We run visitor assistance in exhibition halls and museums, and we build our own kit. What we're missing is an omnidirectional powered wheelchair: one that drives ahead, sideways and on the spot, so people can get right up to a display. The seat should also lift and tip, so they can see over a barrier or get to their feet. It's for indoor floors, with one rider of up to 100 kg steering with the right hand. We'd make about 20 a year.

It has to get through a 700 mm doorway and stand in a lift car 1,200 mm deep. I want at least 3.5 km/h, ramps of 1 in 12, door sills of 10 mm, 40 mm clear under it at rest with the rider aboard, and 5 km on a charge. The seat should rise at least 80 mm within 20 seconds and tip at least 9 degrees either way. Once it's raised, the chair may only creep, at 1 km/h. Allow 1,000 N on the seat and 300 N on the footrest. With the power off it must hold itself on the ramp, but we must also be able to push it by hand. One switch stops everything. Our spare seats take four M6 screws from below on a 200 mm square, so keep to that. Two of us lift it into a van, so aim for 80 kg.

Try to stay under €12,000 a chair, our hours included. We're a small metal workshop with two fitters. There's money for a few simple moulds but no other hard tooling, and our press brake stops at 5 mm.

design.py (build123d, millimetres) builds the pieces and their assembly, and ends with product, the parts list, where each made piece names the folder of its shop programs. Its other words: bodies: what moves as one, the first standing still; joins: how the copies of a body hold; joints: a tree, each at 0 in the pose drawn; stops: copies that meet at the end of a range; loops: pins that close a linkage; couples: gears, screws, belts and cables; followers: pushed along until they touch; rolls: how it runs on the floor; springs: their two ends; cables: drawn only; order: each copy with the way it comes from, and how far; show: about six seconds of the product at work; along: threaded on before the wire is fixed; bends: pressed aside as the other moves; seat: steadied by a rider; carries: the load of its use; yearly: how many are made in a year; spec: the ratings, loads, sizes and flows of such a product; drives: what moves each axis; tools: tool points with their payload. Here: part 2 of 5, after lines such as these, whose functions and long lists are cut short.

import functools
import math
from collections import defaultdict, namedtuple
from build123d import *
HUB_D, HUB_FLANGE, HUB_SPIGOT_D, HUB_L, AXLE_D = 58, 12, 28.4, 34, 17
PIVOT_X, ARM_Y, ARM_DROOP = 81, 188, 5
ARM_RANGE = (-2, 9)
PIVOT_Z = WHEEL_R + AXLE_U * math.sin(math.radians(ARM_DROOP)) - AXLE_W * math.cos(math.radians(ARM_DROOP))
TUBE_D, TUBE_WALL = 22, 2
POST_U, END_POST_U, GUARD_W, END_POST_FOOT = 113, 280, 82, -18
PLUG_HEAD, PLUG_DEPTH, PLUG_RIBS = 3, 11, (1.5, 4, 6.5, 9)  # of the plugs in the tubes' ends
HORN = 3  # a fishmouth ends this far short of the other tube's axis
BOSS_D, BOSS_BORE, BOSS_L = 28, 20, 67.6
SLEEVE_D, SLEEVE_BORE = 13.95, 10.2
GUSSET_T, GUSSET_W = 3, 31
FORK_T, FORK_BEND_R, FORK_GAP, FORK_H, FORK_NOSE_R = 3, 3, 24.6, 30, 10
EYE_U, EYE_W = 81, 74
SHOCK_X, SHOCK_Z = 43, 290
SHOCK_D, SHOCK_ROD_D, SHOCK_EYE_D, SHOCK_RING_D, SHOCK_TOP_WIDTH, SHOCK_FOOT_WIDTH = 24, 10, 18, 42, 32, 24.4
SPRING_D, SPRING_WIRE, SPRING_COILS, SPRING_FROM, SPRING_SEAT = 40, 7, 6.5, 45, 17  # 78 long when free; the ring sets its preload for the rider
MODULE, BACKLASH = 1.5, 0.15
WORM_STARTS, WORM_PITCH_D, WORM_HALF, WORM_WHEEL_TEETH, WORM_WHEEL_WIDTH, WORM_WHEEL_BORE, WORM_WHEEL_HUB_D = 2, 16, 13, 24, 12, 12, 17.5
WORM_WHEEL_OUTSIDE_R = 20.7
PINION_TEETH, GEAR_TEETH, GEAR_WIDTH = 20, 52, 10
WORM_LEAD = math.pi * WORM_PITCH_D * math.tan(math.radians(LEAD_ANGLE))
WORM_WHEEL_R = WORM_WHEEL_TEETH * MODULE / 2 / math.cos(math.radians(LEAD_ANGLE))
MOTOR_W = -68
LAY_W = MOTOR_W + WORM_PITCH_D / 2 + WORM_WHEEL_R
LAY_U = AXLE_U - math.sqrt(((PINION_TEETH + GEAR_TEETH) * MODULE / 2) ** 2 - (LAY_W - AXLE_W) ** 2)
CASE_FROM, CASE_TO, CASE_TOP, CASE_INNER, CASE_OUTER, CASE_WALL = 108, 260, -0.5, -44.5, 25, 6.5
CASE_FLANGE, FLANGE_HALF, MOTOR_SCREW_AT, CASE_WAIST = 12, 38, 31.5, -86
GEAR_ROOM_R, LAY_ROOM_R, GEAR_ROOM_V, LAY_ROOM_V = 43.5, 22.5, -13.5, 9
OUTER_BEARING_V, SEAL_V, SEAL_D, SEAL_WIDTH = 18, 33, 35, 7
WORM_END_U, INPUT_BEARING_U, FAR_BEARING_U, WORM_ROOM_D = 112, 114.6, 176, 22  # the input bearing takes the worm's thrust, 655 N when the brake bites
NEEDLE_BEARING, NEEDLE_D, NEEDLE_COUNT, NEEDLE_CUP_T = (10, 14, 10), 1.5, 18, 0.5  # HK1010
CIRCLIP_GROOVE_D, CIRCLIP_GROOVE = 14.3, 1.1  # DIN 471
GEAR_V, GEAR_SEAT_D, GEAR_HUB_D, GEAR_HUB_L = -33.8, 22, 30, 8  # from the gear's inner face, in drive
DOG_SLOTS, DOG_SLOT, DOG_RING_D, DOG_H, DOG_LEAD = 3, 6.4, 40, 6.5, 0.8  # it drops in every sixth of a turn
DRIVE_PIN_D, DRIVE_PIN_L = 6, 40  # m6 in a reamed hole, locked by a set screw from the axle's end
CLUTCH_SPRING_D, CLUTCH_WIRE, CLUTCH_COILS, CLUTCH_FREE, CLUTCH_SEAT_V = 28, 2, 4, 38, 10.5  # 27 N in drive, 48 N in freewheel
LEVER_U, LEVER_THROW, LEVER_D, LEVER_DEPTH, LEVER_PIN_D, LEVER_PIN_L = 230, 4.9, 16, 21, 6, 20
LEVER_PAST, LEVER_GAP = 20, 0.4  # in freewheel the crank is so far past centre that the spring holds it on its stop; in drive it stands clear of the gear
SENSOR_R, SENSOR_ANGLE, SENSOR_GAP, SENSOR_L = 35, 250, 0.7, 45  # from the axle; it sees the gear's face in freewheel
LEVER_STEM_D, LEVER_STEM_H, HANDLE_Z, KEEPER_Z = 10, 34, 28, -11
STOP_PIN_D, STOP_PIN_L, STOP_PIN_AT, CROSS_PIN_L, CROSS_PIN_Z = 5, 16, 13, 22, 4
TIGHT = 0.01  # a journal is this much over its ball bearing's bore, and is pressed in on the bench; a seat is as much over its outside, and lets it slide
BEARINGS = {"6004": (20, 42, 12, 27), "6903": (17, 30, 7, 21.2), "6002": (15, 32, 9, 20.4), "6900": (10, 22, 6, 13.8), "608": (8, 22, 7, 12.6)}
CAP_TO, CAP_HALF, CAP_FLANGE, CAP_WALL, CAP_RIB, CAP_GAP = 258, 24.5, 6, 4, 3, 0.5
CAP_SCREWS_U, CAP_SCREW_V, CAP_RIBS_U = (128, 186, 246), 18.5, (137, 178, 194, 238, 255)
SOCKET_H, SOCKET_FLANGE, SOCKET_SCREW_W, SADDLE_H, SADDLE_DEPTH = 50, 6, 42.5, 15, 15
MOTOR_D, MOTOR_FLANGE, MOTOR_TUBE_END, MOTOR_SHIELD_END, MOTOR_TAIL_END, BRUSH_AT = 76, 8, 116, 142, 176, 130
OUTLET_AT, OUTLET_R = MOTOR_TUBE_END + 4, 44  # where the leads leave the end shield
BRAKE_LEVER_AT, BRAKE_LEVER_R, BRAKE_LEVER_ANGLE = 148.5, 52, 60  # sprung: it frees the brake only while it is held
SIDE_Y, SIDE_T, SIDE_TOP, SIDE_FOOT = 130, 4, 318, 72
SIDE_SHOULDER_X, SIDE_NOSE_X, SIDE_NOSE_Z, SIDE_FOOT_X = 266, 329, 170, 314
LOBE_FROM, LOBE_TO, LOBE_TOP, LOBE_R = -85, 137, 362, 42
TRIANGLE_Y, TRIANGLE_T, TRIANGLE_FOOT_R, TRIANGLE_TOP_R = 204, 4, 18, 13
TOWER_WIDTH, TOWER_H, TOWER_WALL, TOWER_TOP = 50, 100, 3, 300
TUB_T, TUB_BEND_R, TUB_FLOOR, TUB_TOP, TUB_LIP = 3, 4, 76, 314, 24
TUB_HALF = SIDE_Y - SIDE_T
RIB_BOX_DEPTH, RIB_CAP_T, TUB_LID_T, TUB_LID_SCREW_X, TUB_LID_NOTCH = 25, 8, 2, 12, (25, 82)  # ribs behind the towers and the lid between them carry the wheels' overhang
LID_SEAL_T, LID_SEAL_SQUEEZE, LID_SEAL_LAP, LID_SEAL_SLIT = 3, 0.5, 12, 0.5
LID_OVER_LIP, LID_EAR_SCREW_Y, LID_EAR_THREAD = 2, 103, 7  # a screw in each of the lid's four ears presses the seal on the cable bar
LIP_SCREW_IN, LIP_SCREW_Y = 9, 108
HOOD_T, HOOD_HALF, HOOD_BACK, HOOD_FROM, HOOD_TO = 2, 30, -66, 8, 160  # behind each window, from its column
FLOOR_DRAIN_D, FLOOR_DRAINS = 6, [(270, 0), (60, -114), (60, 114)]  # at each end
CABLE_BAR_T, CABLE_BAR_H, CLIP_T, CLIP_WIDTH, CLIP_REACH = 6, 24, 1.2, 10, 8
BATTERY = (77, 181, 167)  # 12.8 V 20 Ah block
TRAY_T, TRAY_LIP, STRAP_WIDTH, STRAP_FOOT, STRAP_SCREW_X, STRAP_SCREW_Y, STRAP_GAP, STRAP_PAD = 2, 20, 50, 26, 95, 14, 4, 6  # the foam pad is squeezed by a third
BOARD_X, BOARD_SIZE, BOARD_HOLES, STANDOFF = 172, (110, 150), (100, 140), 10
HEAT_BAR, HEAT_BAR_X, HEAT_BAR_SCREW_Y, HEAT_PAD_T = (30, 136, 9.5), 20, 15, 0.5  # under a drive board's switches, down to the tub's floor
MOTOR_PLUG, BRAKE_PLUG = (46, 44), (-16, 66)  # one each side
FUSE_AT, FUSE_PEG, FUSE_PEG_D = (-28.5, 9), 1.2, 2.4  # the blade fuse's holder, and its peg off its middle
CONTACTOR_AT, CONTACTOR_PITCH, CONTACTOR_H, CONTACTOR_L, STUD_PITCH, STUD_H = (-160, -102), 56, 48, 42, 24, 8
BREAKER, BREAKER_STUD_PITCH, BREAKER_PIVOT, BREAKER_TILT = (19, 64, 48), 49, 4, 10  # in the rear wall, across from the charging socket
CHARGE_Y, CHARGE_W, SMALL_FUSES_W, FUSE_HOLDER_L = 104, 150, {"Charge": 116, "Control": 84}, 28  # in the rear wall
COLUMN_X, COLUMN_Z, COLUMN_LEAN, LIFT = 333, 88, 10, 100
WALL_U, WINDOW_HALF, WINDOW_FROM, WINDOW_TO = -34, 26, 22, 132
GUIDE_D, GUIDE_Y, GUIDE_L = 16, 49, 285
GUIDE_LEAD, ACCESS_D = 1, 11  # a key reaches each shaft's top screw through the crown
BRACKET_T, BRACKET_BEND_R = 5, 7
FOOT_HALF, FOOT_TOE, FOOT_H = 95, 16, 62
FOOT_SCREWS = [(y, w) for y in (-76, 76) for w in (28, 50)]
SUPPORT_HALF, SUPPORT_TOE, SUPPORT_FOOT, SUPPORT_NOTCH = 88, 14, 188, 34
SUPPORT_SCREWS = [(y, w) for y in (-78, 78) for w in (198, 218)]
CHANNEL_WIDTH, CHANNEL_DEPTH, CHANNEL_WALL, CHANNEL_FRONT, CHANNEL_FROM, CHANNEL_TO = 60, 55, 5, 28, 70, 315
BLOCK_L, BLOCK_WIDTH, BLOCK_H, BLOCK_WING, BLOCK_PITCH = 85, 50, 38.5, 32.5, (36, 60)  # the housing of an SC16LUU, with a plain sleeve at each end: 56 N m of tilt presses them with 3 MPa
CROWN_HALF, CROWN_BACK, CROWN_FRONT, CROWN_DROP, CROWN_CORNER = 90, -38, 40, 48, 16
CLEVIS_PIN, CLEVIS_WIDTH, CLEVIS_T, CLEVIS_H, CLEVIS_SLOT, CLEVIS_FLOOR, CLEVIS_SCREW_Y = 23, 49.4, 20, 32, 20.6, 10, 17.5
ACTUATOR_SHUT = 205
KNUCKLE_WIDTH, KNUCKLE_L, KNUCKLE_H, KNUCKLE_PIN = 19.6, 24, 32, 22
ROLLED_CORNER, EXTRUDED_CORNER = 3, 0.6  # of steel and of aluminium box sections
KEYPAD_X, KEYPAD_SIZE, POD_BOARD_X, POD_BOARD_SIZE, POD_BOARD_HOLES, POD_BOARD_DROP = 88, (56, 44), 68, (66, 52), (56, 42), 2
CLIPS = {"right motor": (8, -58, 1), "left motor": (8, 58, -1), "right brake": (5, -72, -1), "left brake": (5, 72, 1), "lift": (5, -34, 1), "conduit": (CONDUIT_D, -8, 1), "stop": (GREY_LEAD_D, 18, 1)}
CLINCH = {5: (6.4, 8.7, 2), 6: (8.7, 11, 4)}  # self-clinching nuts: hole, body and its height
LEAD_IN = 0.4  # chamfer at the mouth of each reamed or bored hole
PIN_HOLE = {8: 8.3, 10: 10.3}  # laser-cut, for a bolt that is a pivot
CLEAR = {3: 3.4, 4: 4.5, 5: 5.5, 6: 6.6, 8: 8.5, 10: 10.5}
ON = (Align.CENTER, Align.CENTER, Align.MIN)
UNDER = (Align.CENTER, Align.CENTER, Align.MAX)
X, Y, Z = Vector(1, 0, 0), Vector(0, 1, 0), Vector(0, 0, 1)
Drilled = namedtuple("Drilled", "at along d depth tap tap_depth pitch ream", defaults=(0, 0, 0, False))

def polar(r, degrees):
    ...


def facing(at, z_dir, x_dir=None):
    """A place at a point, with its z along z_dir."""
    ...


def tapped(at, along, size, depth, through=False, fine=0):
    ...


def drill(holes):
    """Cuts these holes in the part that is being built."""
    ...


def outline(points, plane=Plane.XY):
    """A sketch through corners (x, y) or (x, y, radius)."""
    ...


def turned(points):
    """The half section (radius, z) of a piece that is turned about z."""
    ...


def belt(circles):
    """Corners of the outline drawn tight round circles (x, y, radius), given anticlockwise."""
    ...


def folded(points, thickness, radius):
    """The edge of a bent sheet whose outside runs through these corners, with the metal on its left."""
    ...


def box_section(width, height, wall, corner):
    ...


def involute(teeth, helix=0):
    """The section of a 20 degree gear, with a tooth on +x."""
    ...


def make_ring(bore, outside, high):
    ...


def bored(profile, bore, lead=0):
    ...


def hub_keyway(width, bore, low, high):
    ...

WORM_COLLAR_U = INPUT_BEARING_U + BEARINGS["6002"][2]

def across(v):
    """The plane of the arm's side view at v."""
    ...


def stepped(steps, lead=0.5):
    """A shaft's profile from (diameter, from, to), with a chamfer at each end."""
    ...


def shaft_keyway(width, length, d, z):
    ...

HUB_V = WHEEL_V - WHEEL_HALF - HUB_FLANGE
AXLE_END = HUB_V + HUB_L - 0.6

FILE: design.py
AXLE_STEPS = [(17 + TIGHT, CASE_INNER - 7, CASE_INNER), (20, CASE_INNER, CASE_INNER + 1), (GEAR_SEAT_D - 0.04, CASE_INNER + 1, CLUTCH_SEAT_V), (CLUTCH_SPRING_D, CLUTCH_SEAT_V, OUTER_BEARING_V - 2),
              (25, OUTER_BEARING_V - 2, OUTER_BEARING_V), (20 + TIGHT, OUTER_BEARING_V, HUB_V), (AXLE_D - 0.02, HUB_V, AXLE_END)]
AXLE_KEY = (5, 25, AXLE_D, HUB_V + HUB_L / 2)
AXLE_HOLE = tapped((0, 0, AXLE_END), -Z, 6, 16)
DRIVE_PIN_V = GEAR_V - DRIVE_PIN_D / 2
DRIVE_PIN_HOLE = Drilled((GEAR_SEAT_D / 2, 0, DRIVE_PIN_V), -X, DRIVE_PIN_D, GEAR_SEAT_D, ream=True)
PIN_LOCK_HOLE = tapped((0, 0, AXLE_STEPS[0][1]), Z, 5, DRIVE_PIN_V - AXLE_STEPS[0][1])


def make_axle():
    with BuildPart() as axle:
        revolve(bored(stepped(AXLE_STEPS), 0), Axis.Z)
        shaft_keyway(*AXLE_KEY)
        drill([AXLE_HOLE, PIN_LOCK_HOLE, DRIVE_PIN_HOLE])
    return axle.part


GEAR_L = GEAR_WIDTH + GEAR_HUB_L
GEAR_TIP_D = (GEAR_TEETH + 2) * MODULE
CLUTCH_FITTED = CLUTCH_SEAT_V - GEAR_V - GEAR_L


def make_output_gear():
    """The slots between its dogs take the axle's drive pin; the freewheel lever's pin pushes on its face beside them."""
    half = [(DOG_SLOT / 2, 0), (DOG_SLOT / 2, DOG_LEAD - DOG_H), (DOG_SLOT / 2 + DOG_LEAD, -DOG_H)]
    slot = outline(half + [(-y, z) for y, z in half[::-1]], Plane.YZ)
    with BuildPart() as gear:
        extrude(involute(GEAR_TEETH), GEAR_WIDTH, dir=Z)
        Cylinder(GEAR_HUB_D / 2, GEAR_L, align=ON)
        Cylinder(DOG_RING_D / 2, DOG_H, align=UNDER)
        drill([Drilled((0, 0, GEAR_L), -Z, GEAR_SEAT_D, GEAR_L + DOG_H, ream=True)])
        for k in range(DOG_SLOTS):
            extrude(slot.rotate(Axis.Z, k * 180 / DOG_SLOTS), DOG_RING_D, both=True, mode=Mode.SUBTRACT)
    return gear.part


def make_clutch_spring():
    return make_ring(CLUTCH_SPRING_D - 2 * CLUTCH_WIRE, CLUTCH_SPRING_D, CLUTCH_FITTED)


def make_freewheel_sensor():
    """Its face lies on z = 0."""
    with BuildPart() as sensor:
        Cylinder(4, SENSOR_L, align=ON)
        chamfer(sensor.edges().filter_by(GeomType.CIRCLE), 0.6)
    return sensor.part


PINION_SPAN = (GEAR_V - 0.5, GEAR_ROOM_V - 0.5)
LAY_STEPS = [(10 + TIGHT, CASE_INNER - 6, CASE_INNER), (13, CASE_INNER, PINION_SPAN[0]), (16, PINION_SPAN[0], -WORM_WHEEL_WIDTH / 2), (WORM_WHEEL_BORE + 0.03, -WORM_WHEEL_WIDTH / 2, LAY_ROOM_V), (10 + TIGHT, LAY_ROOM_V, LAY_ROOM_V + 6)]
LAY_KEY = (4, 10, WORM_WHEEL_BORE, 0.5)


def make_lay_shaft():
    with BuildPart() as shaft:
        revolve(bored(stepped(LAY_STEPS), 0), Axis.Z)
        extrude(Plane.XY.offset(PINION_SPAN[0]) * involute(PINION_TEETH), PINION_SPAN[1] - PINION_SPAN[0], dir=Z)
        shaft_keyway(*LAY_KEY)
    return shaft.part


WORM_WHEEL_END = LAY_ROOM_V - 0.1


WORM_TIP_D, WORM_ROOT_D, WORM_NECK_D = WORM_PITCH_D + 2 * MODULE, WORM_PITCH_D - 2.5 * MODULE, 12
WORM_CENTRES, THROAT_R, WORM_CLEAR_R = LAY_W - MOTOR_W, WORM_PITCH_D / 2 - MODULE, WORM_TIP_D / 2 + 0.25 * MODULE


def worm_flank(r, z, side):
    """The angle of a worm wheel's flank at radius r, z off its middle: as far as the worm's thread sweeps."""
    swept, inner = [], max(WORM_ROOT_D / 2, math.hypot(WORM_CENTRES - r, z))
    for k in range(41):
        reach = inner + k / 40 * (WORM_CLEAR_R - inner)
        high = WORM_CENTRES - math.sqrt(reach**2 - z**2)
        along = WORM_LEAD / WORM_STARTS / 4 - (reach - WORM_PITCH_D / 2) * math.tan(math.radians(20)) + side * WORM_LEAD * math.asin(z / reach) / math.tau
        roll = math.acos(min(high / r, 1))
        swept.append((along + BACKLASH / 2) / WORM_WHEEL_R + abs(roll - r * math.sin(roll) / WORM_WHEEL_R))
    return side * math.degrees(max(swept))


def worm_gap(z):
    """The section of one gap between the worm wheel's teeth, on +x."""
    root = WORM_CENTRES - math.sqrt(WORM_CLEAR_R**2 - z**2)
    radii = [root + share * (WORM_WHEEL_OUTSIDE_R + 0.2 - root) for share in (0.01, 0.2, 0.45, 0.7, 1)]
    rise, fall = ([polar(r, worm_flank(r, z, side)) for r in radii] for side in (-1, 1))
    with BuildSketch() as gap:
        with BuildLine():
            Spline(*rise)
            Line(rise[-1], fall[-1])
            Spline(*fall[::-1])
            Line(fall[0], rise[0])
        make_face()
    return Plane.XY.offset(z) * gap.face()


def make_worm_wheel():
    """Its throat wraps the worm, so that the teeth bear along a line. Its hub reaches the bearing's inner ring, so that the worm's thrust can't walk it."""
    half = WORM_WHEEL_WIDTH / 2
    with BuildPart() as gap:
        loft([worm_gap(share * (half + 0.1)) for share in (-1, -0.7, -0.35, 0, 0.35, 0.7, 1)])
    with BuildPart() as wheel:
        Cylinder(WORM_WHEEL_OUTSIDE_R, WORM_WHEEL_WIDTH)
        Torus(WORM_CENTRES, THROAT_R, mode=Mode.SUBTRACT)
        with PolarLocations(0, WORM_WHEEL_TEETH, start_angle=180 / WORM_WHEEL_TEETH):
            add(gap.part, mode=Mode.SUBTRACT)
        Cylinder(WORM_WHEEL_HUB_D / 2, WORM_WHEEL_END, align=ON)
        drill([Drilled((0, 0, -half), Z, WORM_WHEEL_BORE, WORM_WHEEL_END + half, ream=True)])
        hub_keyway(4, WORM_WHEEL_BORE, -half, WORM_WHEEL_END)
    return wheel.part


WORM_FROM, WORM_SEAT, WORM_COLLAR, WORM_TO = (u - LAY_U for u in (WORM_END_U, INPUT_BEARING_U, WORM_COLLAR_U, FAR_BEARING_U))
WORM_STEPS = [(15 + TIGHT, WORM_FROM, WORM_COLLAR), (18, WORM_COLLAR, WORM_COLLAR + 4), (WORM_NECK_D, WORM_COLLAR + 4, -WORM_HALF), (WORM_TIP_D, -WORM_HALF, WORM_HALF), (WORM_NECK_D, WORM_HALF, WORM_TO - 0.5),
              (NEEDLE_BEARING[0] - TIGHT, WORM_TO - 0.5, WORM_TO + NEEDLE_BEARING[2] + 0.5)]
WORM_GROOVE_TIP = WORM_LEAD / WORM_STARTS / 2 + BACKLASH - 2.5 * MODULE * math.tan(math.radians(20))
TANG, TANG_SLOT, TANG_DEPTH = 4, 4.03, 6


def make_worm():
    root, out, start = WORM_ROOT_D / 2, WORM_TIP_D / 2 + 0.3, -2 * WORM_LEAD
    flare = WORM_GROOVE_TIP / 2 + (out - root) * math.tan(math.radians(20))
    section = turned([(root, start - WORM_GROOVE_TIP / 2), (out, start - flare), (out, start + flare), (root, start + WORM_GROOVE_TIP / 2)])
    groove = Solid.sweep(section, Helix(WORM_LEAD, WORM_LEAD, root, center=(0, 0, start)), is_frenet=True)
    with BuildPart() as worm:
        revolve(bored(stepped(WORM_STEPS), 0), Axis.Z)
        with Locations((0, 0, WORM_SEAT - CIRCLIP_GROOVE)):
            add(make_ring(CIRCLIP_GROOVE_D, WORM_TIP_D, CIRCLIP_GROOVE), mode=Mode.SUBTRACT)
        for first in range(WORM_STARTS):
            for turn in range(4):
                add(Location((0, 0, turn * WORM_LEAD), (0, 0, first * 360 / WORM_STARTS)) * groove, mode=Mode.SUBTRACT, clean=False)
        with Locations((0, 0, WORM_FROM)):  # slot for the motor's tang
            Box(WORM_TIP_D, TANG_SLOT, TANG_DEPTH, align=ON, mode=Mode.SUBTRACT)
    return worm.part


LEVER_FIT = LEVER_D - 0.1
LEVER_GROOVES = [(KEEPER_Z - 2.2, 4.4, 9.5), (3 - LEVER_DEPTH, 2, 13.5)]  # for the keeper screw, and below it the O-ring: from, width, diameter
LEVER_PROFILE = [(LEVER_FIT / 2, -LEVER_DEPTH), (LEVER_FIT / 2, 0), (LEVER_STEM_D / 2, 0), (LEVER_STEM_D / 2, LEVER_STEM_H - 1.5), (LEVER_STEM_D / 2 - 1.5, LEVER_STEM_H)]
LEVER_HOLES = [tapped((LEVER_STEM_D / 2, 0, HANDLE_Z), -X, 6, LEVER_STEM_D, through=True), Drilled((LEVER_STEM_D / 2, 0, CROSS_PIN_Z), -X, STOP_PIN_D, LEVER_STEM_D, ream=True)]


def make_freewheel_shaft(hand):
    with BuildPart() as shaft:
        revolve(bored(LEVER_PROFILE, 0), Axis.Z)
        for z, width, d in LEVER_GROOVES:
            with Locations((0, 0, z)):
                add(make_ring(d, LEVER_D + 1, width), mode=Mode.SUBTRACT)
        with Locations((*polar(LEVER_THROW, hand * (LEVER_PAST - 90)), -LEVER_DEPTH)):
            Cylinder(LEVER_PIN_D / 2, LEVER_PIN_L, align=UNDER)
        drill(LEVER_HOLES)
    return shaft.part


def make_freewheel_shaft_a():
    return make_freewheel_shaft(-1)


def make_freewheel_shaft_b():
    return make_freewheel_shaft(1)


def make_knob():
    with BuildPart() as knob:
        revolve(turned([(3, 0), (5.5, 0), (7, 18, 3), (0, 18), (0, 11), (3, 11)]), Axis.Z)
    return knob.part


def make_filler_plug():
    with BuildPart() as plug:
        revolve(turned([(0, -8), (5, -8), (5, 0), (7, 0), (7, 3, 0.5), (0, 3)]), Axis.Z)
        with BuildSketch(Plane.XY.offset(3)):
            RegularPolygon(5, 6, major_radius=False)
        extrude(amount=6)
    return plug.part


CAP_R = TUBE_D / 2 + CAP_WALL
CAP_HOLES = [Drilled((u, v, CAP_GAP), Z, CLEAR[5], CAP_FLANGE) for u in CAP_SCREWS_U for v in (-CAP_SCREW_V, CAP_SCREW_V)]
CAP_HOLES += [Drilled((POST_U + CAP_GAP, v, SOCKET_SCREW_W), X, CLEAR[5], SOCKET_FLANGE) for v in (-CAP_SCREW_V, CAP_SCREW_V)]
WELD_ROOM_D, WELD_ROOM_H = 25, 14


def cap_casting():
    start, barrel = POST_U + CAP_GAP, CAP_SCREW_V - 4.6
    with BuildPart() as cap:
        with Locations((start, 0, CAP_GAP)):
            Box(CAP_TO - start, 2 * CAP_HALF, CAP_FLANGE, align=(Align.MIN, Align.CENTER, Align.MIN))
            fillet(cap.edges().filter_by(Axis.Z).group_by(Axis.X)[-1], 4)
            Box(SOCKET_FLANGE, 2 * CAP_HALF, SOCKET_H - CAP_GAP, align=(Align.MIN, Align.CENTER, Align.MIN))
            fillet(cap.edges().filter_by(Axis.X).group_by(Axis.Z)[-1], 5)
        with BuildSketch(Plane.YZ.offset(start)):
            Ellipse(barrel + 0.8, CAP_R)
        extrude(amount=CAP_TO - start)
        with Locations((POST_U, 0, 0)):
            Cylinder(barrel, SOCKET_H, align=ON)
        for u in CAP_RIBS_U:
            with BuildSketch(Plane.YZ.offset(u - CAP_RIB / 2)):
                with BuildLine():
                    ThreePointArc((1 - CAP_HALF, CAP_FLANGE), (0, CAP_R + 2.5), (CAP_HALF - 1, CAP_FLANGE))
                    Line((CAP_HALF - 1, CAP_FLANGE), (1 - CAP_HALF, CAP_FLANGE))
                make_face()
            extrude(amount=CAP_RIB)
        with BuildSketch(Plane.XZ):  # the web that sweeps from the socket down to the barrel
            with BuildLine():
                Polyline((POST_U + barrel - 1, SOCKET_H - 4), (POST_U + barrel - 1, CAP_R - 1), (POST_U + 46, CAP_R - 1))
                RadiusArc((POST_U + 46, CAP_R - 1), (POST_U + barrel - 1, SOCKET_H - 4), 36)
            make_face()
        extrude(amount=2, both=True)
        split(bisect_by=Plane.XY.offset(CAP_GAP))
        split(bisect_by=Plane.YZ.offset(start))
        drill([Drilled((POST_U, 0, 0), X, TUBE_D, CAP_TO), Drilled((POST_U, 0, 0), Z, TUBE_D + 0.1, SOCKET_H), Drilled((POST_U, 0, 0), Z, WELD_ROOM_D, WELD_ROOM_H)])
    return cap.part


def make_clamp_cap():
    with BuildPart() as cap:
        add(cap_casting())
        drill(CAP_HOLES)
    return cap.part


SADDLE = [(-CAP_GAP, -CAP_HALF), (-CAP_GAP, CAP_HALF), (-9, CAP_HALF, 2), (-9, 13, 4), (-SADDLE_DEPTH, 7, 6), (-SADDLE_DEPTH, -7, 6), (-9, -13, 4), (-9, -CAP_HALF, 2)]
SADDLE_HOLES = [tapped((-CAP_GAP, v, 0), -X, 5, 9 - CAP_GAP, through=True) for v in (-CAP_SCREW_V, CAP_SCREW_V)]


def make_saddle():
    with BuildPart() as saddle:
        extrude(outline(SADDLE), SADDLE_H / 2, both=True)
        Cylinder(TUBE_D / 2, SADDLE_H, mode=Mode.SUBTRACT)
        drill(SADDLE_HOLES)
    return saddle.part


# ================================================================ Motor with brake and encoder
MOTOR_R, MOTOR_BEARINGS_Z = MOTOR_D / 2, (-13, 1 - MOTOR_SHIELD_END)
BRAKE_Z, SPIGOT_L = -MOTOR_SHIELD_END, INPUT_BEARING_U - CASE_FROM - 0.1  # the spigot shuts the worm's bearing in


def make_motor_flange():
    with BuildPart() as flange:
        with BuildSketch():
            RectangleRounded(2 * FLANGE_HALF, 2 * FLANGE_HALF, 4)
            with GridLocations(2 * MOTOR_SCREW_AT, 2 * MOTOR_SCREW_AT, 2, 2):
                Circle(CLEAR[5] / 2, mode=Mode.SUBTRACT)
        extrude(amount=-MOTOR_FLANGE)
        Cylinder(BEARINGS["6002"][1] / 2 - 0.03, SPIGOT_L, align=ON)
        Cylinder(15, 13, align=UNDER)
        revolve(turned([(0, SPIGOT_L), (13.5, SPIGOT_L), (13.5, 3), (11, 3), (11, -4), (8, -4), (8, -6), (11, -6), (11, -13), (0, -13)]), Axis.Z, mode=Mode.SUBTRACT)
    return flange.part


def make_motor_seal():
    with BuildPart() as seal:
        revolve(turned([(5, 3), (11, 3), (11, -4), (9.6, -4), (9.6, 1.4), (6.2, 1.4), (6.2, -3), (4.6, -3), (3.8, -1.6), (5, 1)]), Axis.Z)
    return seal.part


def make_motor_stator():
    with BuildPart() as stator:
        with Locations((0, 0, -MOTOR_TUBE_END)):
            add(make_ring(MOTOR_D - 5, MOTOR_D, MOTOR_TUBE_END - MOTOR_FLANGE))
        for start in (20, 200):  # ferrite magnets
            magnet = turned([(27.5, -28), (MOTOR_R - 2.5, -28), (MOTOR_R - 2.5, -98), (27.5, -98)])
            revolve(magnet.rotate(Axis.Z, start), Axis.Z, 140)
    return stator.part


def make_motor_shield():
    with BuildPart() as shield:
        revolve(turned([(MOTOR_R - 4, -MOTOR_TUBE_END), (MOTOR_R + 0.5, -MOTOR_TUBE_END), (MOTOR_R + 0.5, BRAKE_Z, 1), (8, BRAKE_Z), (8, BRAKE_Z + 1), (11, BRAKE_Z + 1), (11, BRAKE_Z + 8), (14, BRAKE_Z + 8), (14, BRAKE_Z + 4), (MOTOR_R - 4, BRAKE_Z + 4)]), Axis.Z)
        for side in (-1, 1):
            with Locations(facing((0, side * 30, 1 - BRUSH_AT), side * Y)):
                Cylinder(12, 11, align=ON)
                with Locations((0, 0, 4)):  # a flat pad round each brush cap
                    Box(34, MOTOR_SHIELD_END - MOTOR_TUBE_END - 2, 5, align=ON)
                Cylinder(8, 11, align=ON, mode=Mode.SUBTRACT)
        with Locations((MOTOR_R - 2, 0, -OUTLET_AT)):
            Box(2 * (OUTLET_R - MOTOR_R) + 1.5, 22, 18, align=(Align.MIN, Align.CENTER, Align.MAX))
    return shield.part


def make_motor_brush():
    """Cap, holder and carbon, from the motor's axis outward."""
    with BuildPart() as brush:
        with Locations((0, 0, 30)):
            Cylinder(8, 11.5, align=ON)
        with Locations((0, 0, 11.05)):
            Box(10, 6, 19, align=ON)
        with Locations((0, 0, 41.5)):
            Box(13, 1.5, 2, mode=Mode.SUBTRACT)
    return brush.part


def make_motor_armature():
    with BuildPart() as armature:
        revolve(turned([(0, 9.5), (4, 9.5), (4, -13), (5, -13), (5, -17), (22, -18, 6), (24, -30), (27, -30), (27, -96), (24, -96), (22, -110, 6), (11, -114), (11, BRAKE_Z + 9), (5, BRAKE_Z + 9), (5, BRAKE_Z + 8),
                        (4, BRAKE_Z + 8), (4, BRAKE_Z - 7), (3, BRAKE_Z - 7), (3, BRAKE_Z - 25), (0, BRAKE_Z - 25)]), Axis.Z)
        with Locations((0, 0, -63)), PolarLocations(27, 12):  # winding slots
            Box(6, 2.5, 66, mode=Mode.SUBTRACT)
        with Locations(*[(0, side * (TANG / 2 + 2), 3.5) for side in (-1, 1)]):
            Box(10, 4, 6, align=ON, mode=Mode.SUBTRACT)
    return armature.part


def make_brake_disc():
    with BuildPart() as disc:
        with Locations((0, 0, BRAKE_Z - 5)):
            add(make_ring(8, 40, 5))
    return disc.part


def make_brake_body():
    """Pressure plate and potted coil, on three posts."""
    with BuildPart() as body:
        with Locations((0, 0, BRAKE_Z - 24)):
            add(make_ring(12, 56, 19))
        with Locations((0, 0, BRAKE_Z - 8.6)):
            add(make_ring(52, 57, 0.6), mode=Mode.SUBTRACT)
        with Locations((0, 0, BRAKE_Z)), PolarLocations(24, 3):
            Cylinder(2.75, 6, align=UNDER)
    return body.part


def make_encoder_magnet():
    with BuildPart() as magnet:
        with Locations((0, 0, BRAKE_Z - 25)):
            Cylinder(3, 2.5, align=UNDER)
    return magnet.part


def make_encoder():
    with BuildPart() as encoder:
        revolve(turned([(12, BRAKE_Z - 24), (15, BRAKE_Z - 24), (15, BRAKE_Z - 30.5), (0, BRAKE_Z - 30.5), (0, BRAKE_Z - 28.5), (12, BRAKE_Z - 28.5)]), Axis.Z)
    return encoder.part


def make_motor_tail():
    with BuildPart() as tail:
        revolve(turned([(MOTOR_R - 3, BRAKE_Z), (MOTOR_R - 1, BRAKE_Z), (MOTOR_R - 2, -MOTOR_TAIL_END, 11), (0, -MOTOR_TAIL_END), (0, 2 - MOTOR_TAIL_END), (MOTOR_R - 4, 2 - MOTOR_TAIL_END, 9)]), Axis.Z)
        with Locations(BRAKE_LEVER):
            Box(5, 6, MOTOR_R, align=ON, mode=Mode.SUBTRACT)
    return tail.part


BRAKE_LEVER = facing((0, 0, -BRAKE_LEVER_AT), (*polar(1, BRAKE_LEVER_ANGLE), 0), Z)


def make_brake_lever():
    """From the motor's axis outward."""
    with BuildPart() as lever:
        revolve(turned([(0, 28), (1.5, 28), (1.5, MOTOR_R + 2), (3, MOTOR_R + 2), (3, BRAKE_LEVER_R, 2), (0, BRAKE_LEVER_R)]), Axis.Z)
    return lever.part


# ================================================================ Swing arm, each piece where it lies from the pivot
TUBE_R = TUBE_D / 2
LOWER_TUBE_SPAN = (round(math.sqrt((BOSS_D / 2) ** 2 - TUBE_R**2) + 0.5), END_POST_U - HORN)
LOWER_FISHMOUTHS = [Drilled((0, -TUBE_R, 0), Y, BOSS_D, TUBE_D), Drilled((END_POST_U, 0, -TUBE_R), Z, TUBE_D, TUBE_D)]
POST_FISHMOUTH = Drilled((POST_U - TUBE_R, 0, 0), X, TUBE_D, TUBE_D)
VENT = Drilled((POST_U - 30, 0, -TUBE_R), Z, 3, TUBE_WALL + 1)


def tube(start, way, length):
    with Locations(facing(start, way)):
        add(make_ring(TUBE_D - 2 * TUBE_WALL, TUBE_D, length))


def make_lower_tube():
    with BuildPart() as piece:
        tube((LOWER_TUBE_SPAN[0], 0, 0), X, LOWER_TUBE_SPAN[1] - LOWER_TUBE_SPAN[0])
        drill([*LOWER_FISHMOUTHS, VENT])
    return piece.part


POST_MITRE, END_MITRE = Plane((POST_U, 0, GUARD_W), z_dir=(1, 0, 1)), Plane((END_POST_U, 0, GUARD_W), z_dir=(-1, 0, 1))


def make_arm_post():
    with BuildPart() as piece:
        tube((POST_U, 0, HORN), Z, GUARD_W + TUBE_D)
        split(bisect_by=POST_MITRE, keep=Keep.BOTTOM)
        drill([POST_FISHMOUTH])
    return piece.part


def make_guard_tube():
    with BuildPart() as piece:
        tube((POST_U - TUBE_D, 0, GUARD_W), X, END_POST_U - POST_U + 2 * TUBE_D)
        split(bisect_by=POST_MITRE)
        split(bisect_by=END_MITRE)
    return piece.part


def make_end_post():
    with BuildPart() as piece:
        tube((END_POST_U, 0, END_POST_FOOT), Z, GUARD_W - END_POST_FOOT + TUBE_D)
        split(bisect_by=END_MITRE, keep=Keep.BOTTOM)
    return piece.part


def make_tube_plug():
    """Its ribs are drawn as the tube has bent them."""
    bore = TUBE_R - TUBE_WALL
    ribs = [point for z in PLUG_RIBS for point in ((bore - 1.2, z), (bore, z), (bore, z + 0.9), (bore - 1.2, z + 1.6))]
    with BuildPart() as plug:
        revolve(turned([(0, -6), (TUBE_R, -6, 5.5), (TUBE_R, 0), (bore - 1.2, 0), *ribs, (bore - 1.2, PLUG_DEPTH), (bore - 2.4, PLUG_DEPTH), (bore - 2.4, -2), (0, -2)]), Axis.Z)
    return plug.part


BOSS = stepped([(BOSS_D, -BOSS_L / 2, BOSS_L / 2)])


def make_pivot_boss():
    with BuildPart() as boss:
        revolve(bored(BOSS, BOSS_BORE, LEAD_IN), Axis.Z)
    return boss.part


SLEEVE_L = TRIANGLE_Y - SIDE_Y
SLEEVE = stepped([(SLEEVE_D, -SLEEVE_L / 2, SLEEVE_L / 2)])


def make_pivot_sleeve():
    with BuildPart() as sleeve:
        revolve(bored(SLEEVE, SLEEVE_BORE), Axis.Z)
    return sleeve.part


def make_arm_gusset():
    toe, heel = BOSS_D / 2 + 2, POST_U - TUBE_R
    with BuildPart() as gusset:
        extrude(outline([(toe, TUBE_R), (heel - 5, TUBE_R), (heel, TUBE_R + 5), (heel, GUSSET_W), (toe, TUBE_R + 4)]), GUSSET_T)
    return gusset.part


FORK_REACH, FORK_HALF = POST_U - TUBE_R - EYE_U, FORK_GAP / 2 + FORK_T
FORK_SECTION = [(0, -FORK_HALF), (FORK_REACH, -FORK_HALF), (FORK_REACH, FORK_HALF), (0, FORK_HALF)]


def fork_leg():
    """A leg's side view, from the eye to where the bend begins."""
    root = FORK_REACH - FORK_T - FORK_BEND_R
    with BuildSketch() as leg:
        with BuildLine():
            Polyline(polar(FORK_NOSE_R, 105), (root, FORK_H / 2), (root, -FORK_H / 2), polar(FORK_NOSE_R, -105))
            ThreePointArc(polar(FORK_NOSE_R, -105), (-FORK_NOSE_R, 0), polar(FORK_NOSE_R, 105))
        make_face()
        Circle(PIN_HOLE[8] / 2, mode=Mode.SUBTRACT)
    return leg.face()


def make_shock_fork():
    root = FORK_REACH - FORK_T - FORK_BEND_R
    with BuildPart() as fork:
        extrude(folded(FORK_SECTION, FORK_T, FORK_BEND_R), FORK_H / 2, both=True)
        split(bisect_by=Plane.YZ.offset(root))
        for v in (-FORK_HALF, FORK_GAP / 2):
            extrude(across(v) * fork_leg(), FORK_T, dir=Y)
    return fork.part


# ================================================================ Coil-over shock: the upper eye at the origin, the lower one on +z
def lower_eye(bump):
    """Where the shock's lower eye lies (x, z), with the arm raised so many degrees."""
    eye = Vector(EYE_U, EYE_W).rotate(Axis.Z, bump - ARM_DROOP)
    return PIVOT_X + eye.X, PIVOT_Z + eye.Y


def shock_length(bump):
    return math.dist(lower_eye(bump), (SHOCK_X, SHOCK_Z))


SHOCK_L = shock_length(0)
SHOCK_TRAVEL = [shock_length(a) - SHOCK_L for a in ARM_RANGE[::-1]]
PISTON = (56, 64)


def shock_eye(z, width):
    with Locations(facing((0, 0, z), Y)):
        Cylinder(SHOCK_EYE_D / 2, 18)
        Cylinder(6.5, width)
        Cylinder(4.05, width, mode=Mode.SUBTRACT)


def make_shock_body():
    r, low, high = SHOCK_D / 2, PISTON[0] + SHOCK_TRAVEL[0], PISTON[1] + SHOCK_TRAVEL[1]
    with BuildPart() as body:
        revolve(turned([(0, 6), (8, 6), (r, 13), (r, SPRING_FROM - 6), (SHOCK_RING_D / 2, SPRING_FROM - 5, 1), (SHOCK_RING_D / 2, SPRING_FROM), (r, SPRING_FROM), (r, 82), (SHOCK_ROD_D / 2 + 0.05, 82),
                        (SHOCK_ROD_D / 2 + 0.05, high), (9.05, high), (9.05, low), (0, low)]), Axis.Z)
        shock_eye(0, SHOCK_TOP_WIDTH - 0.2)
    return body.part


def make_shock_rod():
    seat, r = SHOCK_L - SPRING_SEAT, SHOCK_ROD_D / 2
    with BuildPart() as rod:
        revolve(turned([(0, PISTON[0]), (9, PISTON[0]), (9, PISTON[1]), (r, PISTON[1]), (r, seat), (SPRING_D / 2, seat), (SPRING_D / 2, seat + 2.5), (7, seat + 5), (7, SHOCK_L - 5), (0, SHOCK_L - 5)]), Axis.Z)
        shock_eye(SHOCK_L, SHOCK_FOOT_WIDTH)
    return rod.part


def make_shock_spring():
    rise = SHOCK_L - SPRING_SEAT - SPRING_FROM - SPRING_WIRE
    with BuildPart() as spring:
        with BuildLine():
            coil = Helix(rise / SPRING_COILS, rise, (SPRING_D - SPRING_WIRE) / 2, center=(0, 0, SPRING_FROM + SPRING_WIRE / 2))
        with BuildSketch(Plane(coil @ 0, z_dir=coil % 0)):
            Circle(SPRING_WIRE / 2)
        sweep(is_frenet=True)
    return spring.part


# ================================================================ Chassis
COLUMN = Location((COLUMN_X, 0, COLUMN_Z), (0, -COLUMN_LEAN, 0))
COLUMNS = [COLUMN, Rot(0, 0, 180) * COLUMN]


def point(place, *xyz):
    return (place * Pos(*xyz)).position


def way(place, direction):
    return point(place, *direction) - place.position


def wall_x(z):
    """The outside of the tub's end wall at this height."""
    lean = math.radians(COLUMN_LEAN)
    return COLUMN_X + WALL_U / math.cos(lean) - (z - COLUMN_Z) * math.tan(lean)


def make_side_plate():
    with BuildPart() as plate:
        with BuildSketch():
            with BuildLine():
                for end in (-1, 1):
                    ThreePointArc((end * SIDE_SHOULDER_X, SIDE_TOP), (end * SIDE_NOSE_X, SIDE_NOSE_Z), (end * SIDE_FOOT_X, SIDE_FOOT))
                Line((-SIDE_FOOT_X, SIDE_FOOT), (SIDE_FOOT_X, SIDE_FOOT))
                Line((-SIDE_SHOULDER_X, SIDE_TOP), (SIDE_SHOULDER_X, SIDE_TOP))
            make_face()
            add(outline([(LOBE_FROM, SIDE_TOP), (LOBE_TO, SIDE_TOP), (LOBE_TO, LOBE_TOP, LOBE_R), (LOBE_FROM, LOBE_TOP, LOBE_R)]))
            with Locations((-PIVOT_X, PIVOT_Z), (PIVOT_X, PIVOT_Z)):
                Circle(PIN_HOLE[10] / 2, mode=Mode.SUBTRACT)
        extrude(amount=SIDE_T)
    return plate.part


def make_triangle_plate():
    corners = [(-PIVOT_X, PIVOT_Z, TRIANGLE_FOOT_R), (PIVOT_X, PIVOT_Z, TRIANGLE_FOOT_R), (SHOCK_X, SHOCK_Z, TRIANGLE_TOP_R), (-SHOCK_X, SHOCK_Z, TRIANGLE_TOP_R)]
    with BuildPart() as plate:
        with BuildSketch():
            add(belt(corners))
            for (x, z, _), bolt in zip(corners, (10, 10, 8, 8)):
                with Locations((x, z)):
                    Circle(PIN_HOLE[bolt] / 2, mode=Mode.SUBTRACT)
        extrude(amount=TRIANGLE_T)
    return plate.part

TOWER_VENT = Drilled((0, -TOWER_H / 2, SLEEVE_L / 2), Y, 5, TOWER_WALL)


def make_tower():
    with BuildPart() as tower:
        extrude(box_section(TOWER_WIDTH, TOWER_H, TOWER_WALL, EXTRUDED_CORNER), SLEEVE_L)
        drill([TOWER_VENT])
    return tower.part


def make_shock_lug():
    root = TOWER_WIDTH / 2 - SHOCK_X
    with BuildPart() as lug:
        with BuildSketch():
            add(outline([(root, -40), (11, -8, 10), (11, TOWER_TOP - SHOCK_Z, 9), (root, TOWER_TOP - SHOCK_Z)]))
            Circle(PIN_HOLE[8] / 2, mode=Mode.SUBTRACT)
        extrude(amount=TRIANGLE_T)
    return lug.part


TUB_EDGE = [(wall_x(TUB_FLOOR), TUB_FLOOR), (wall_x(TUB_TOP), TUB_TOP), (wall_x(TUB_TOP) - TUB_LIP, TUB_TOP)]
TUB_SECTION = [(-x, z) for x, z in TUB_EDGE[::-1]] + TUB_EDGE
FLOOR_Z = TUB_FLOOR + TUB_T
STRAP_SCREWS = [(x, y) for x in (-STRAP_SCREW_X, STRAP_SCREW_X) for y in (-STRAP_SCREW_Y, STRAP_SCREW_Y)]
BOARD_POSTS = [(end * (BOARD_X + i * BOARD_HOLES[0] / 2), j * BOARD_HOLES[1] / 2) for end in (1, -1) for i in (-1, 1) for j in (-1, 1)]
CONTACTOR_SCREWS = [(CONTACTOR_AT[0] + i * CONTACTOR_PITCH / 2, CONTACTOR_AT[1]) for i in (-1, 1)]
HEAT_BAR_SCREWS = [(end * (BOARD_X + HEAT_BAR_X), side * HEAT_BAR_SCREW_Y) for end in (1, -1) for side in (-1, 1)]
FLOOR_HOLES = [(p, d) for points, d in ((STRAP_SCREWS, CLINCH[5][0]), (BOARD_POSTS, CLEAR[3]), (CONTACTOR_SCREWS + HEAT_BAR_SCREWS, CLEAR[4])) for p in points]
FLOOR_HOLES += [((end * x, y), FLOOR_DRAIN_D) for end in (1, -1) for x, y in FLOOR_DRAINS]
WALL_SCREWS = {6: FOOT_SCREWS, 5: SUPPORT_SCREWS}
WALL_HOLES = [(p, CLINCH[size][0]) for size, points in WALL_SCREWS.items() for p in points]
PANEL_HOLES = [(CHARGE_Y, CHARGE_W, 16.2), (-CHARGE_Y, CHARGE_W, 12.2), *[(CHARGE_Y, w, 12.2) for w in SMALL_FUSES_W.values()]]
LIP_X = TUB_EDGE[-1][0]
LIP_HOLES = [tapped((end * (LIP_X + LIP_SCREW_IN), side * LIP_SCREW_Y, TUB_TOP), -Z, 4, TUB_T, through=True) for end in (1, -1) for side in (-1, 1)]


def folded_tub():
    with BuildPart() as tub:
        extrude(Plane.XZ * folded(TUB_SECTION, TUB_T, TUB_BEND_R), TUB_HALF, both=True)
        drill([Drilled((x, y, TUB_FLOOR), Z, d, TUB_T) for (x, y), d in FLOOR_HOLES])
        for column in COLUMNS:
            drill([Drilled(point(column, WALL_U, y, w), way(column, -X), d, TUB_T) for (y, w), d in WALL_HOLES])
            with BuildSketch(Plane(column * Plane.YZ.offset(WALL_U).location)):  # the actuator's motor passes here
                with Locations((0, (WINDOW_FROM + WINDOW_TO) / 2)):
                    RectangleRounded(2 * WINDOW_HALF, WINDOW_TO - WINDOW_FROM, 6)
            extrude(amount=-TUB_T, mode=Mode.SUBTRACT)
        drill([Drilled(point(COLUMNS[1], WALL_U, y, w), way(COLUMNS[1], -X), d, TUB_T) for y, w, d in PANEL_HOLES])
    return tub.part


def make_tub():
    with BuildPart() as tub:
        add(folded_tub())
        drill(LIP_HOLES)
    return tub.part


HOOD_SECTION = [(WALL_U - TUB_T, HOOD_HALF), (HOOD_BACK, HOOD_HALF), (HOOD_BACK, -HOOD_HALF), (WALL_U - TUB_T, -HOOD_HALF)]


def make_splash_hood():
    """What comes in by the window runs down it to a drain."""
    with BuildPart() as hood:
        extrude(folded(HOOD_SECTION, HOOD_T, HOOD_T), HOOD_TO - HOOD_FROM, dir=Z)
    return hood.part


LID_Z = TUB_TOP + LID_SEAL_T - LID_SEAL_SQUEEZE
RIB_Y, RIB_SPAN = TUB_HALF - RIB_BOX_DEPTH / 2, (FLOOR_Z, LID_Z - RIB_CAP_T)
RIB_CAP_HOLES = [tapped((side * TUB_LID_SCREW_X, 0, RIB_CAP_T), -Z, 5, RIB_CAP_T, through=True) for side in (-1, 1)]
TUB_LID_SCREWS = [(x, y) for x in (-TUB_LID_SCREW_X, TUB_LID_SCREW_X) for y in (-RIB_Y, RIB_Y)]
LID_END, LID_HALF = LIP_X + LID_OVER_LIP, TUB_HALF - 2
LID_EAR_SCREWS = [(end * (LIP_X - CABLE_BAR_T / 2), side * LID_EAR_SCREW_Y) for end in (1, -1) for side in (-1, 1)]
END_CLIPS = {"front": list(CLIPS)[:-2], "rear": list(CLIPS)}  # the console's two cables come in at the rear
CABLE_BAR = Plane((LIP_X, 0, TUB_TOP - CABLE_BAR_H / 2), x_dir=Y, z_dir=-X).location
CABLE_BAR_HOLES = [tapped((y + side * (d / 2 + CLIP_REACH), 0, CABLE_BAR_T), -Z, 4, CABLE_BAR_T, through=True) for d, y, side in CLIPS.values()]
CABLE_BAR_HOLES += [tapped((side * LID_EAR_SCREW_Y, -CABLE_BAR_H / 2, CABLE_BAR_T / 2), Y, 3, LID_EAR_THREAD) for side in (-1, 1)]


def make_tub_rib():
    with BuildPart() as rib:
        extrude(Plane.XY.offset(RIB_SPAN[0]) * box_section(TOWER_WIDTH, RIB_BOX_DEPTH, TOWER_WALL, EXTRUDED_CORNER), RIB_SPAN[1] - RIB_SPAN[0])
    return rib.part


def make_rib_cap():
    with BuildPart() as cap:
        Box(TOWER_WIDTH, RIB_BOX_DEPTH, RIB_CAP_T, align=ON)
        drill(RIB_CAP_HOLES)
    return cap.part


def make_cable_bar():
    with BuildPart() as bar:
        Box(2 * TUB_HALF, CABLE_BAR_H, CABLE_BAR_T, align=ON)
        drill(CABLE_BAR_HOLES)
    return bar.part


def make_tub_lid():
    """Cables come in by the notch at each end; what a failing cell vents goes out along the sides."""
    depth, half = TUB_LID_NOTCH
    edge = [(LID_END, -LID_HALF, 4), (LID_END, -half, 4), (LID_END - depth, -half, 10)]
    edge += [(x, -y, r) for x, y, r in edge[::-1]]
    with BuildPart() as lid:
        extrude(outline(edge + [(-x, -y, r) for x, y, r in edge]), TUB_LID_T)
        drill([Drilled((x, y, 0), Z, CLEAR[5], TUB_LID_T) for x, y in TUB_LID_SCREWS])
        drill([Drilled((x, y, 0), Z, CLEAR[3], TUB_LID_T) for x, y in LID_EAR_SCREWS])
    return lid.part


def cable_seal(end):
    """Under the lid's notch, pressed on the cable bar. Each cable goes into its hole through a slit."""
    with BuildPart() as seal:
        with BuildSketch():
            with Locations((LID_END, 0)):
                RectangleRounded(TUB_LID_NOTCH[0] + LID_SEAL_LAP, 2 * LID_HALF, 4, align=(Align.MAX, Align.CENTER))
            with Locations(*LID_EAR_SCREWS[:2]):
                Circle(CLEAR[3] / 2, mode=Mode.SUBTRACT)
            for d, y, _ in (CLIPS[name] for name in END_CLIPS[end]):
                with Locations((LIP_X - CABLE_BAR_T - CLIP_T - d / 2, y)):
                    Circle(d / 2, mode=Mode.SUBTRACT)
                    Rectangle(TUB_LID_NOTCH[0], LID_SEAL_SLIT, align=(Align.MIN, Align.CENTER), mode=Mode.SUBTRACT)
        extrude(amount=LID_SEAL_T)
    return seal.part


def make_front_cable_seal():
    return cable_seal("front")


def make_rear_cable_seal():
    return cable_seal("rear")


def make_cable_clip(d):
    """Drawn shut: its legs lie on z = 0, the cable along y, the screw at +x."""
    r = d / 2 + CLIP_T
    with BuildPart() as clip:
        with BuildSketch(Plane.XZ):
            Rectangle(d / 2 + CLIP_REACH + CLIP_WIDTH / 2, 2 * CLIP_T, align=Align.MIN)
            with Locations((0, r)):
                Circle(r)
                Circle(d / 2, mode=Mode.SUBTRACT)
        extrude(amount=CLIP_WIDTH / 2, both=True)
        fillet(clip.edges().filter_by(Axis.Z).group_by(Axis.X)[-1], 4)
        drill([Drilled((d / 2 + CLIP_REACH, 0, 0), Z, 4.4, 2 * CLIP_T)])
    return clip.part


# ================================================================ Supply and drivers
BATTERY_TERMINALS = [(side * 20, BATTERY[1] / 2 - 14) for side in (-1, 1)]
TRAY_HALF, TRAY_END = BATTERY[1] / 2 + 0.5 + 2 * TRAY_T, BATTERY[0] + 0.5 + TRAY_T + STRAP_FOOT
STRAP_TOP = BATTERY[2] + STRAP_GAP + TRAY_T
STRAP_SIDE = BATTERY[0] + 0.5 + TRAY_T
STRAP_SECTION = [(TRAY_END, TRAY_T), (STRAP_SIDE, TRAY_T), (STRAP_SIDE, STRAP_TOP), (-STRAP_SIDE, STRAP_TOP), (-STRAP_SIDE, TRAY_T), (-TRAY_END, TRAY_T)]
TRAY_SECTION = [(-TRAY_HALF, TRAY_LIP), (-TRAY_HALF, 0), (TRAY_HALF, 0), (TRAY_HALF, TRAY_LIP)]


def make_battery():
    with BuildPart() as battery:
        Box(*BATTERY, align=ON)
        fillet(battery.edges().filter_by(Axis.Z), 4)
        chamfer(battery.faces().sort_by(Axis.Z)[-1].edges(), 1.5)
        with Locations(*[(x, y, BATTERY[2]) for x, y in BATTERY_TERMINALS]):
            Cylinder(6, 4, align=ON)
    return battery.part


def make_battery_tray():
    with BuildPart() as tray:
        extrude(Plane.YZ * folded(TRAY_SECTION, TRAY_T, TRAY_T), TRAY_END, both=True)
        drill([Drilled((x, y, 0), Z, CLEAR[5], TRAY_T) for x, y in STRAP_SCREWS])
    return tray.part


def make_battery_strap():
    with BuildPart() as strap:
        extrude(Plane.XZ * folded(STRAP_SECTION, TRAY_T, TRAY_T), STRAP_WIDTH / 2, both=True)
        drill([Drilled((x, y, 0), Z, CLEAR[5], TRAY_T) for x, y in STRAP_SCREWS])
    return strap.part


def make_strap_pad():
    with BuildPart() as pad:
        with BuildSketch():
            RectangleRounded(2 * BATTERY[0] - 14, STRAP_WIDTH - 4, 3)
        extrude(amount=STRAP_PAD)
    return pad.part


BOARD_CLAMPS = [(HEAT_BAR_X, side * MOTOR_PLUG[1]) for side in (-1, 1)]  # a screw amid each bridge holds the board down on the heat bar
HEAT_BAR_HOLES = [tapped((0, side * y, 0), Z, size, HEAT_BAR[2], through=True) for y, size in ((MOTOR_PLUG[1], 3), (HEAT_BAR_SCREW_Y, 4)) for side in (-1, 1)]


def bare_board(size, holes, more=()):
    with BuildPart() as board:
        with BuildSketch():
            Rectangle(*size)
            with Locations(*GridLocations(*holes, 2, 2).local_locations, *more):
                Circle(1.6, mode=Mode.SUBTRACT)
        extrude(amount=1.6)
    return board.part


def make_drive_board():
    with BuildPart() as board:
        add(bare_board(BOARD_SIZE, BOARD_HOLES, BOARD_CLAMPS))
        with Locations((FUSE_AT[0], FUSE_AT[1] - FUSE_PEG)):
            Hole(FUSE_PEG_D / 2)
    return board.part


def make_pod_board():
    return bare_board(POD_BOARD_SIZE, POD_BOARD_HOLES)


def make_heat_bar():
    with BuildPart() as bar:
        Box(*HEAT_BAR, align=ON)
        drill(HEAT_BAR_HOLES)
    return bar.part


def make_heat_pad():
    with BuildPart() as pad:
        Box(HEAT_BAR[0] + 2, HEAT_BAR[1] + 2, HEAT_PAD_T, align=ON)
        drill([Drilled((0, y, 0), Z, CLEAR[3], HEAT_PAD_T) for _, y in BOARD_CLAMPS])
    return pad.part


COIL_TABS = [(CONTACTOR_L / 2 + 6, side * 8, CONTACTOR_H - 12) for side in (-1, 1)]


def make_contactor():
    with BuildPart() as contactor:
        with BuildSketch():
            RectangleRounded(CONTACTOR_PITCH + 14, 30, 4)
            with GridLocations(CONTACTOR_PITCH, 0, 2, 1):
                Circle(CLEAR[4] / 2, mode=Mode.SUBTRACT)
        extrude(amount=3)
        with BuildSketch():
            RectangleRounded(CONTACTOR_L, 34, 5)
        extrude(amount=CONTACTOR_H)
        with Locations((0, 0, CONTACTOR_H)), GridLocations(STUD_PITCH, 0, 2, 1):
            Cylinder(3, STUD_H, align=ON)
        with Locations(*COIL_TABS):
            Box(7, 4.8, 0.8, align=(Align.MAX, Align.CENTER, Align.CENTER))
    return contactor.part


BREAKER_STUDS = [(0, side * BREAKER_STUD_PITCH / 2, -TUB_T - BREAKER[2] - STUD_H) for side in (-1, 1)]


def make_breaker_case():
    """The wall's outside lies on z = 0."""
    with BuildPart() as case:
        with Locations((0, 0, -TUB_T)):
            Box(*BREAKER, align=UNDER)
            Cylinder(6, 10, align=ON)
        with Locations(*BREAKER_STUDS):
            Cylinder(3, STUD_H, align=ON)
        with Locations((0, 0, BREAKER_PIVOT)):
            Sphere(4.05, mode=Mode.SUBTRACT)
            Cone(2.4, 3.6, 3.2, align=ON, mode=Mode.SUBTRACT)
    return case.part


def make_breaker_lever():
    with BuildPart() as lever:
        Sphere(4)
        revolve(turned([(0, 0), (2, 0), (2.5, 19, 2), (0, 19)]), Axis.Z)
    return lever.part


def make_charge_socket():
    with BuildPart() as socket:
        revolve(turned([(0, -12), (8, -12), (8, 0), (9.5, 0), (9.5, 2), (8, 2), (8, 8), (6.5, 8), (6.5, 1), (5.5, 1), (5.5, 7), (0, 7)]), Axis.Z)
        with PolarLocations(3.5, 3):
            Cylinder(0.8, 7, align=ON, mode=Mode.SUBTRACT)
    return socket.part


FUSE_TAGS = [(side * 3, 0, -FUSE_HOLDER_L) for side in (-1, 1)]


def make_fuse_holder():
    """The cap unscrews from outside the tub."""
    with BuildPart() as holder:
        revolve(turned([(0, 5 - FUSE_HOLDER_L), (5, 5 - FUSE_HOLDER_L), (5, -10), (6, -10), (6, 0), (7.5, 0), (7.5, 3), (6, 3), (6, 11, 1), (0, 11)]), Axis.Z)
        with Locations(*FUSE_TAGS):
            Box(0.8, 3, 6, align=ON)
    return holder.part


def make_panel_nut(bore, flats, high):
    with BuildPart() as nut:
        with BuildSketch():
            RegularPolygon(flats / 2, 6, major_radius=False)
            Circle(bore / 2, mode=Mode.SUBTRACT)
        extrude(amount=high)
    return nut.part


# ================================================================ Lift column; the foot, top bracket, carriage, crown and clevis where they lie from the shafts' feet
FOOT_SECTION = [(WALL_U, FOOT_H), (WALL_U, -BRACKET_T), (FOOT_TOE, -BRACKET_T)]
FOOT_FLOOR_HOLES = [(0, side * y) for side in (-1, 1) for y in (GUIDE_Y, CLEVIS_SCREW_Y)]
FOOT_NOTCH = 28


def make_column_foot():
    with BuildPart() as foot:
        extrude(Plane.XZ * folded(FOOT_SECTION, BRACKET_T, BRACKET_BEND_R), FOOT_HALF, both=True)
        with Locations((WALL_U, 0, FOOT_NOTCH)):
            Box(4 * BRACKET_T, 2 * WINDOW_HALF, FOOT_H, align=ON, mode=Mode.SUBTRACT)
        drill([Drilled((u, y, 0), -Z, CLEAR[6], BRACKET_T) for u, y in FOOT_FLOOR_HOLES] + [Drilled((WALL_U, y, w), X, CLEAR[6], BRACKET_T) for y, w in FOOT_SCREWS])
    return foot.part


def make_foot_gusset():
    back = WALL_U + BRACKET_T
    with BuildPart() as gusset:
        extrude(outline([(back + 8, 0), (FOOT_TOE - 1, 0), (FOOT_TOE - 1, 4), (back + 4, FOOT_H - 2), (back, FOOT_H - 2), (back, 8)]), BRACKET_T)
    return gusset.part


SUPPORT_SECTION = [(SUPPORT_TOE, GUIDE_L + BRACKET_T), (WALL_U, GUIDE_L + BRACKET_T), (WALL_U, SUPPORT_FOOT)]
SUPPORT_NOTCH_FOOT = GUIDE_L - 22


def make_shaft_support():
    with BuildPart() as support:
        extrude(Plane.XZ * folded(SUPPORT_SECTION, BRACKET_T, BRACKET_BEND_R), SUPPORT_HALF, both=True)
        with Locations((0, 0, SUPPORT_NOTCH_FOOT)):
            Box(-4 * WALL_U, 2 * SUPPORT_NOTCH, 40, align=ON, mode=Mode.SUBTRACT)
        drill([Drilled((0, y, GUIDE_L), Z, CLEAR[6], BRACKET_T) for y in (-GUIDE_Y, GUIDE_Y)] + [Drilled((WALL_U, y, w), X, CLEAR[5], BRACKET_T) for y, w in SUPPORT_SCREWS])
    return support.part


GUIDE = stepped([(GUIDE_D, 0, GUIDE_L)], GUIDE_LEAD)
GUIDE_HOLES = [tapped((0, 0, 0), Z, 6, 14), tapped((0, 0, GUIDE_L), -Z, 6, 14)]


def make_guide_shaft():
    with BuildPart() as shaft:
        revolve(bored(GUIDE, 0), Axis.Z)
        drill(GUIDE_HOLES)
    return shaft.part


BLOCK_W, UPPER_PIN_W = CHANNEL_FROM + BLOCK_L / 2, CLEVIS_PIN + ACTUATOR_SHUT
BLOCK_SCREWS = [(i * BLOCK_PITCH[0] / 2, BLOCK_W + j * BLOCK_PITCH[1] / 2) for i in (-1, 1) for j in (-1, 1)]
CHANNEL_HOLES = [tapped((u, side * CHANNEL_WIDTH / 2, w), -side * Y, 4, CHANNEL_WALL, through=True) for side in (-1, 1) for u, w in BLOCK_SCREWS]
CHANNEL_HOLES += [Drilled((CHANNEL_FRONT, side * CLEVIS_SCREW_Y, UPPER_PIN_W), -X, CLEAR[6], CHANNEL_WALL) for side in (-1, 1)]


def make_carriage():
    with BuildPart() as carriage:
        with BuildSketch(Plane.XY.offset(CHANNEL_FROM)):
            with Locations((CHANNEL_FRONT, 0)):
                Rectangle(CHANNEL_DEPTH, CHANNEL_WIDTH, align=(Align.MAX, Align.CENTER))
            with Locations((CHANNEL_FRONT - CHANNEL_WALL, 0)):
                Rectangle(CHANNEL_DEPTH, CHANNEL_WIDTH - 2 * CHANNEL_WALL, align=(Align.MAX, Align.CENTER), mode=Mode.SUBTRACT)
        extrude(amount=CHANNEL_TO - CHANNEL_FROM)
        drill(CHANNEL_HOLES)
    return carriage.part


CROWN_W = CHANNEL_TO + BRACKET_T
CROWN_SECTION = [(CROWN_FRONT, CROWN_W - CROWN_DROP), (CROWN_FRONT, CROWN_W), (CROWN_BACK, CROWN_W)]
CROWN_HOLES = [(side * (CROWN_HALF - 12), CROWN_W - drop) for side in (-1, 1) for drop in (23, 35)]


def make_carriage_crown():
    low = CROWN_W - CROWN_DROP
    with BuildPart() as crown:
        extrude(Plane.XZ * folded(CROWN_SECTION, BRACKET_T, BRACKET_BEND_R), CROWN_HALF, both=True)
        chamfer([e for e in crown.edges().filter_by(Axis.X) if abs(e.center().Z - low) < 0.1], CROWN_CORNER / 2)
        drill([Drilled((CROWN_FRONT, y, w), -X, 5, BRACKET_T) for y, w in CROWN_HOLES] + [Drilled((0, y, CROWN_W), -Z, ACCESS_D, BRACKET_T) for y in (-GUIDE_Y, GUIDE_Y)])
    return crown.part


KNUCKLE_HOLE = Drilled((0, -KNUCKLE_WIDTH / 2, KNUCKLE_PIN), Y, 10, KNUCKLE_WIDTH, ream=True)
KNUCKLE = [(-KNUCKLE_L / 2, 0), (KNUCKLE_L / 2, 0), (KNUCKLE_L / 2, KNUCKLE_H, 9), (-KNUCKLE_L / 2, KNUCKLE_H, 9)]


def make_knuckle():
    with BuildPart() as knuckle:
        extrude(outline(KNUCKLE, Plane.XZ), KNUCKLE_WIDTH / 2, both=True)
        drill([KNUCKLE_HOLE])
    return knuckle.part
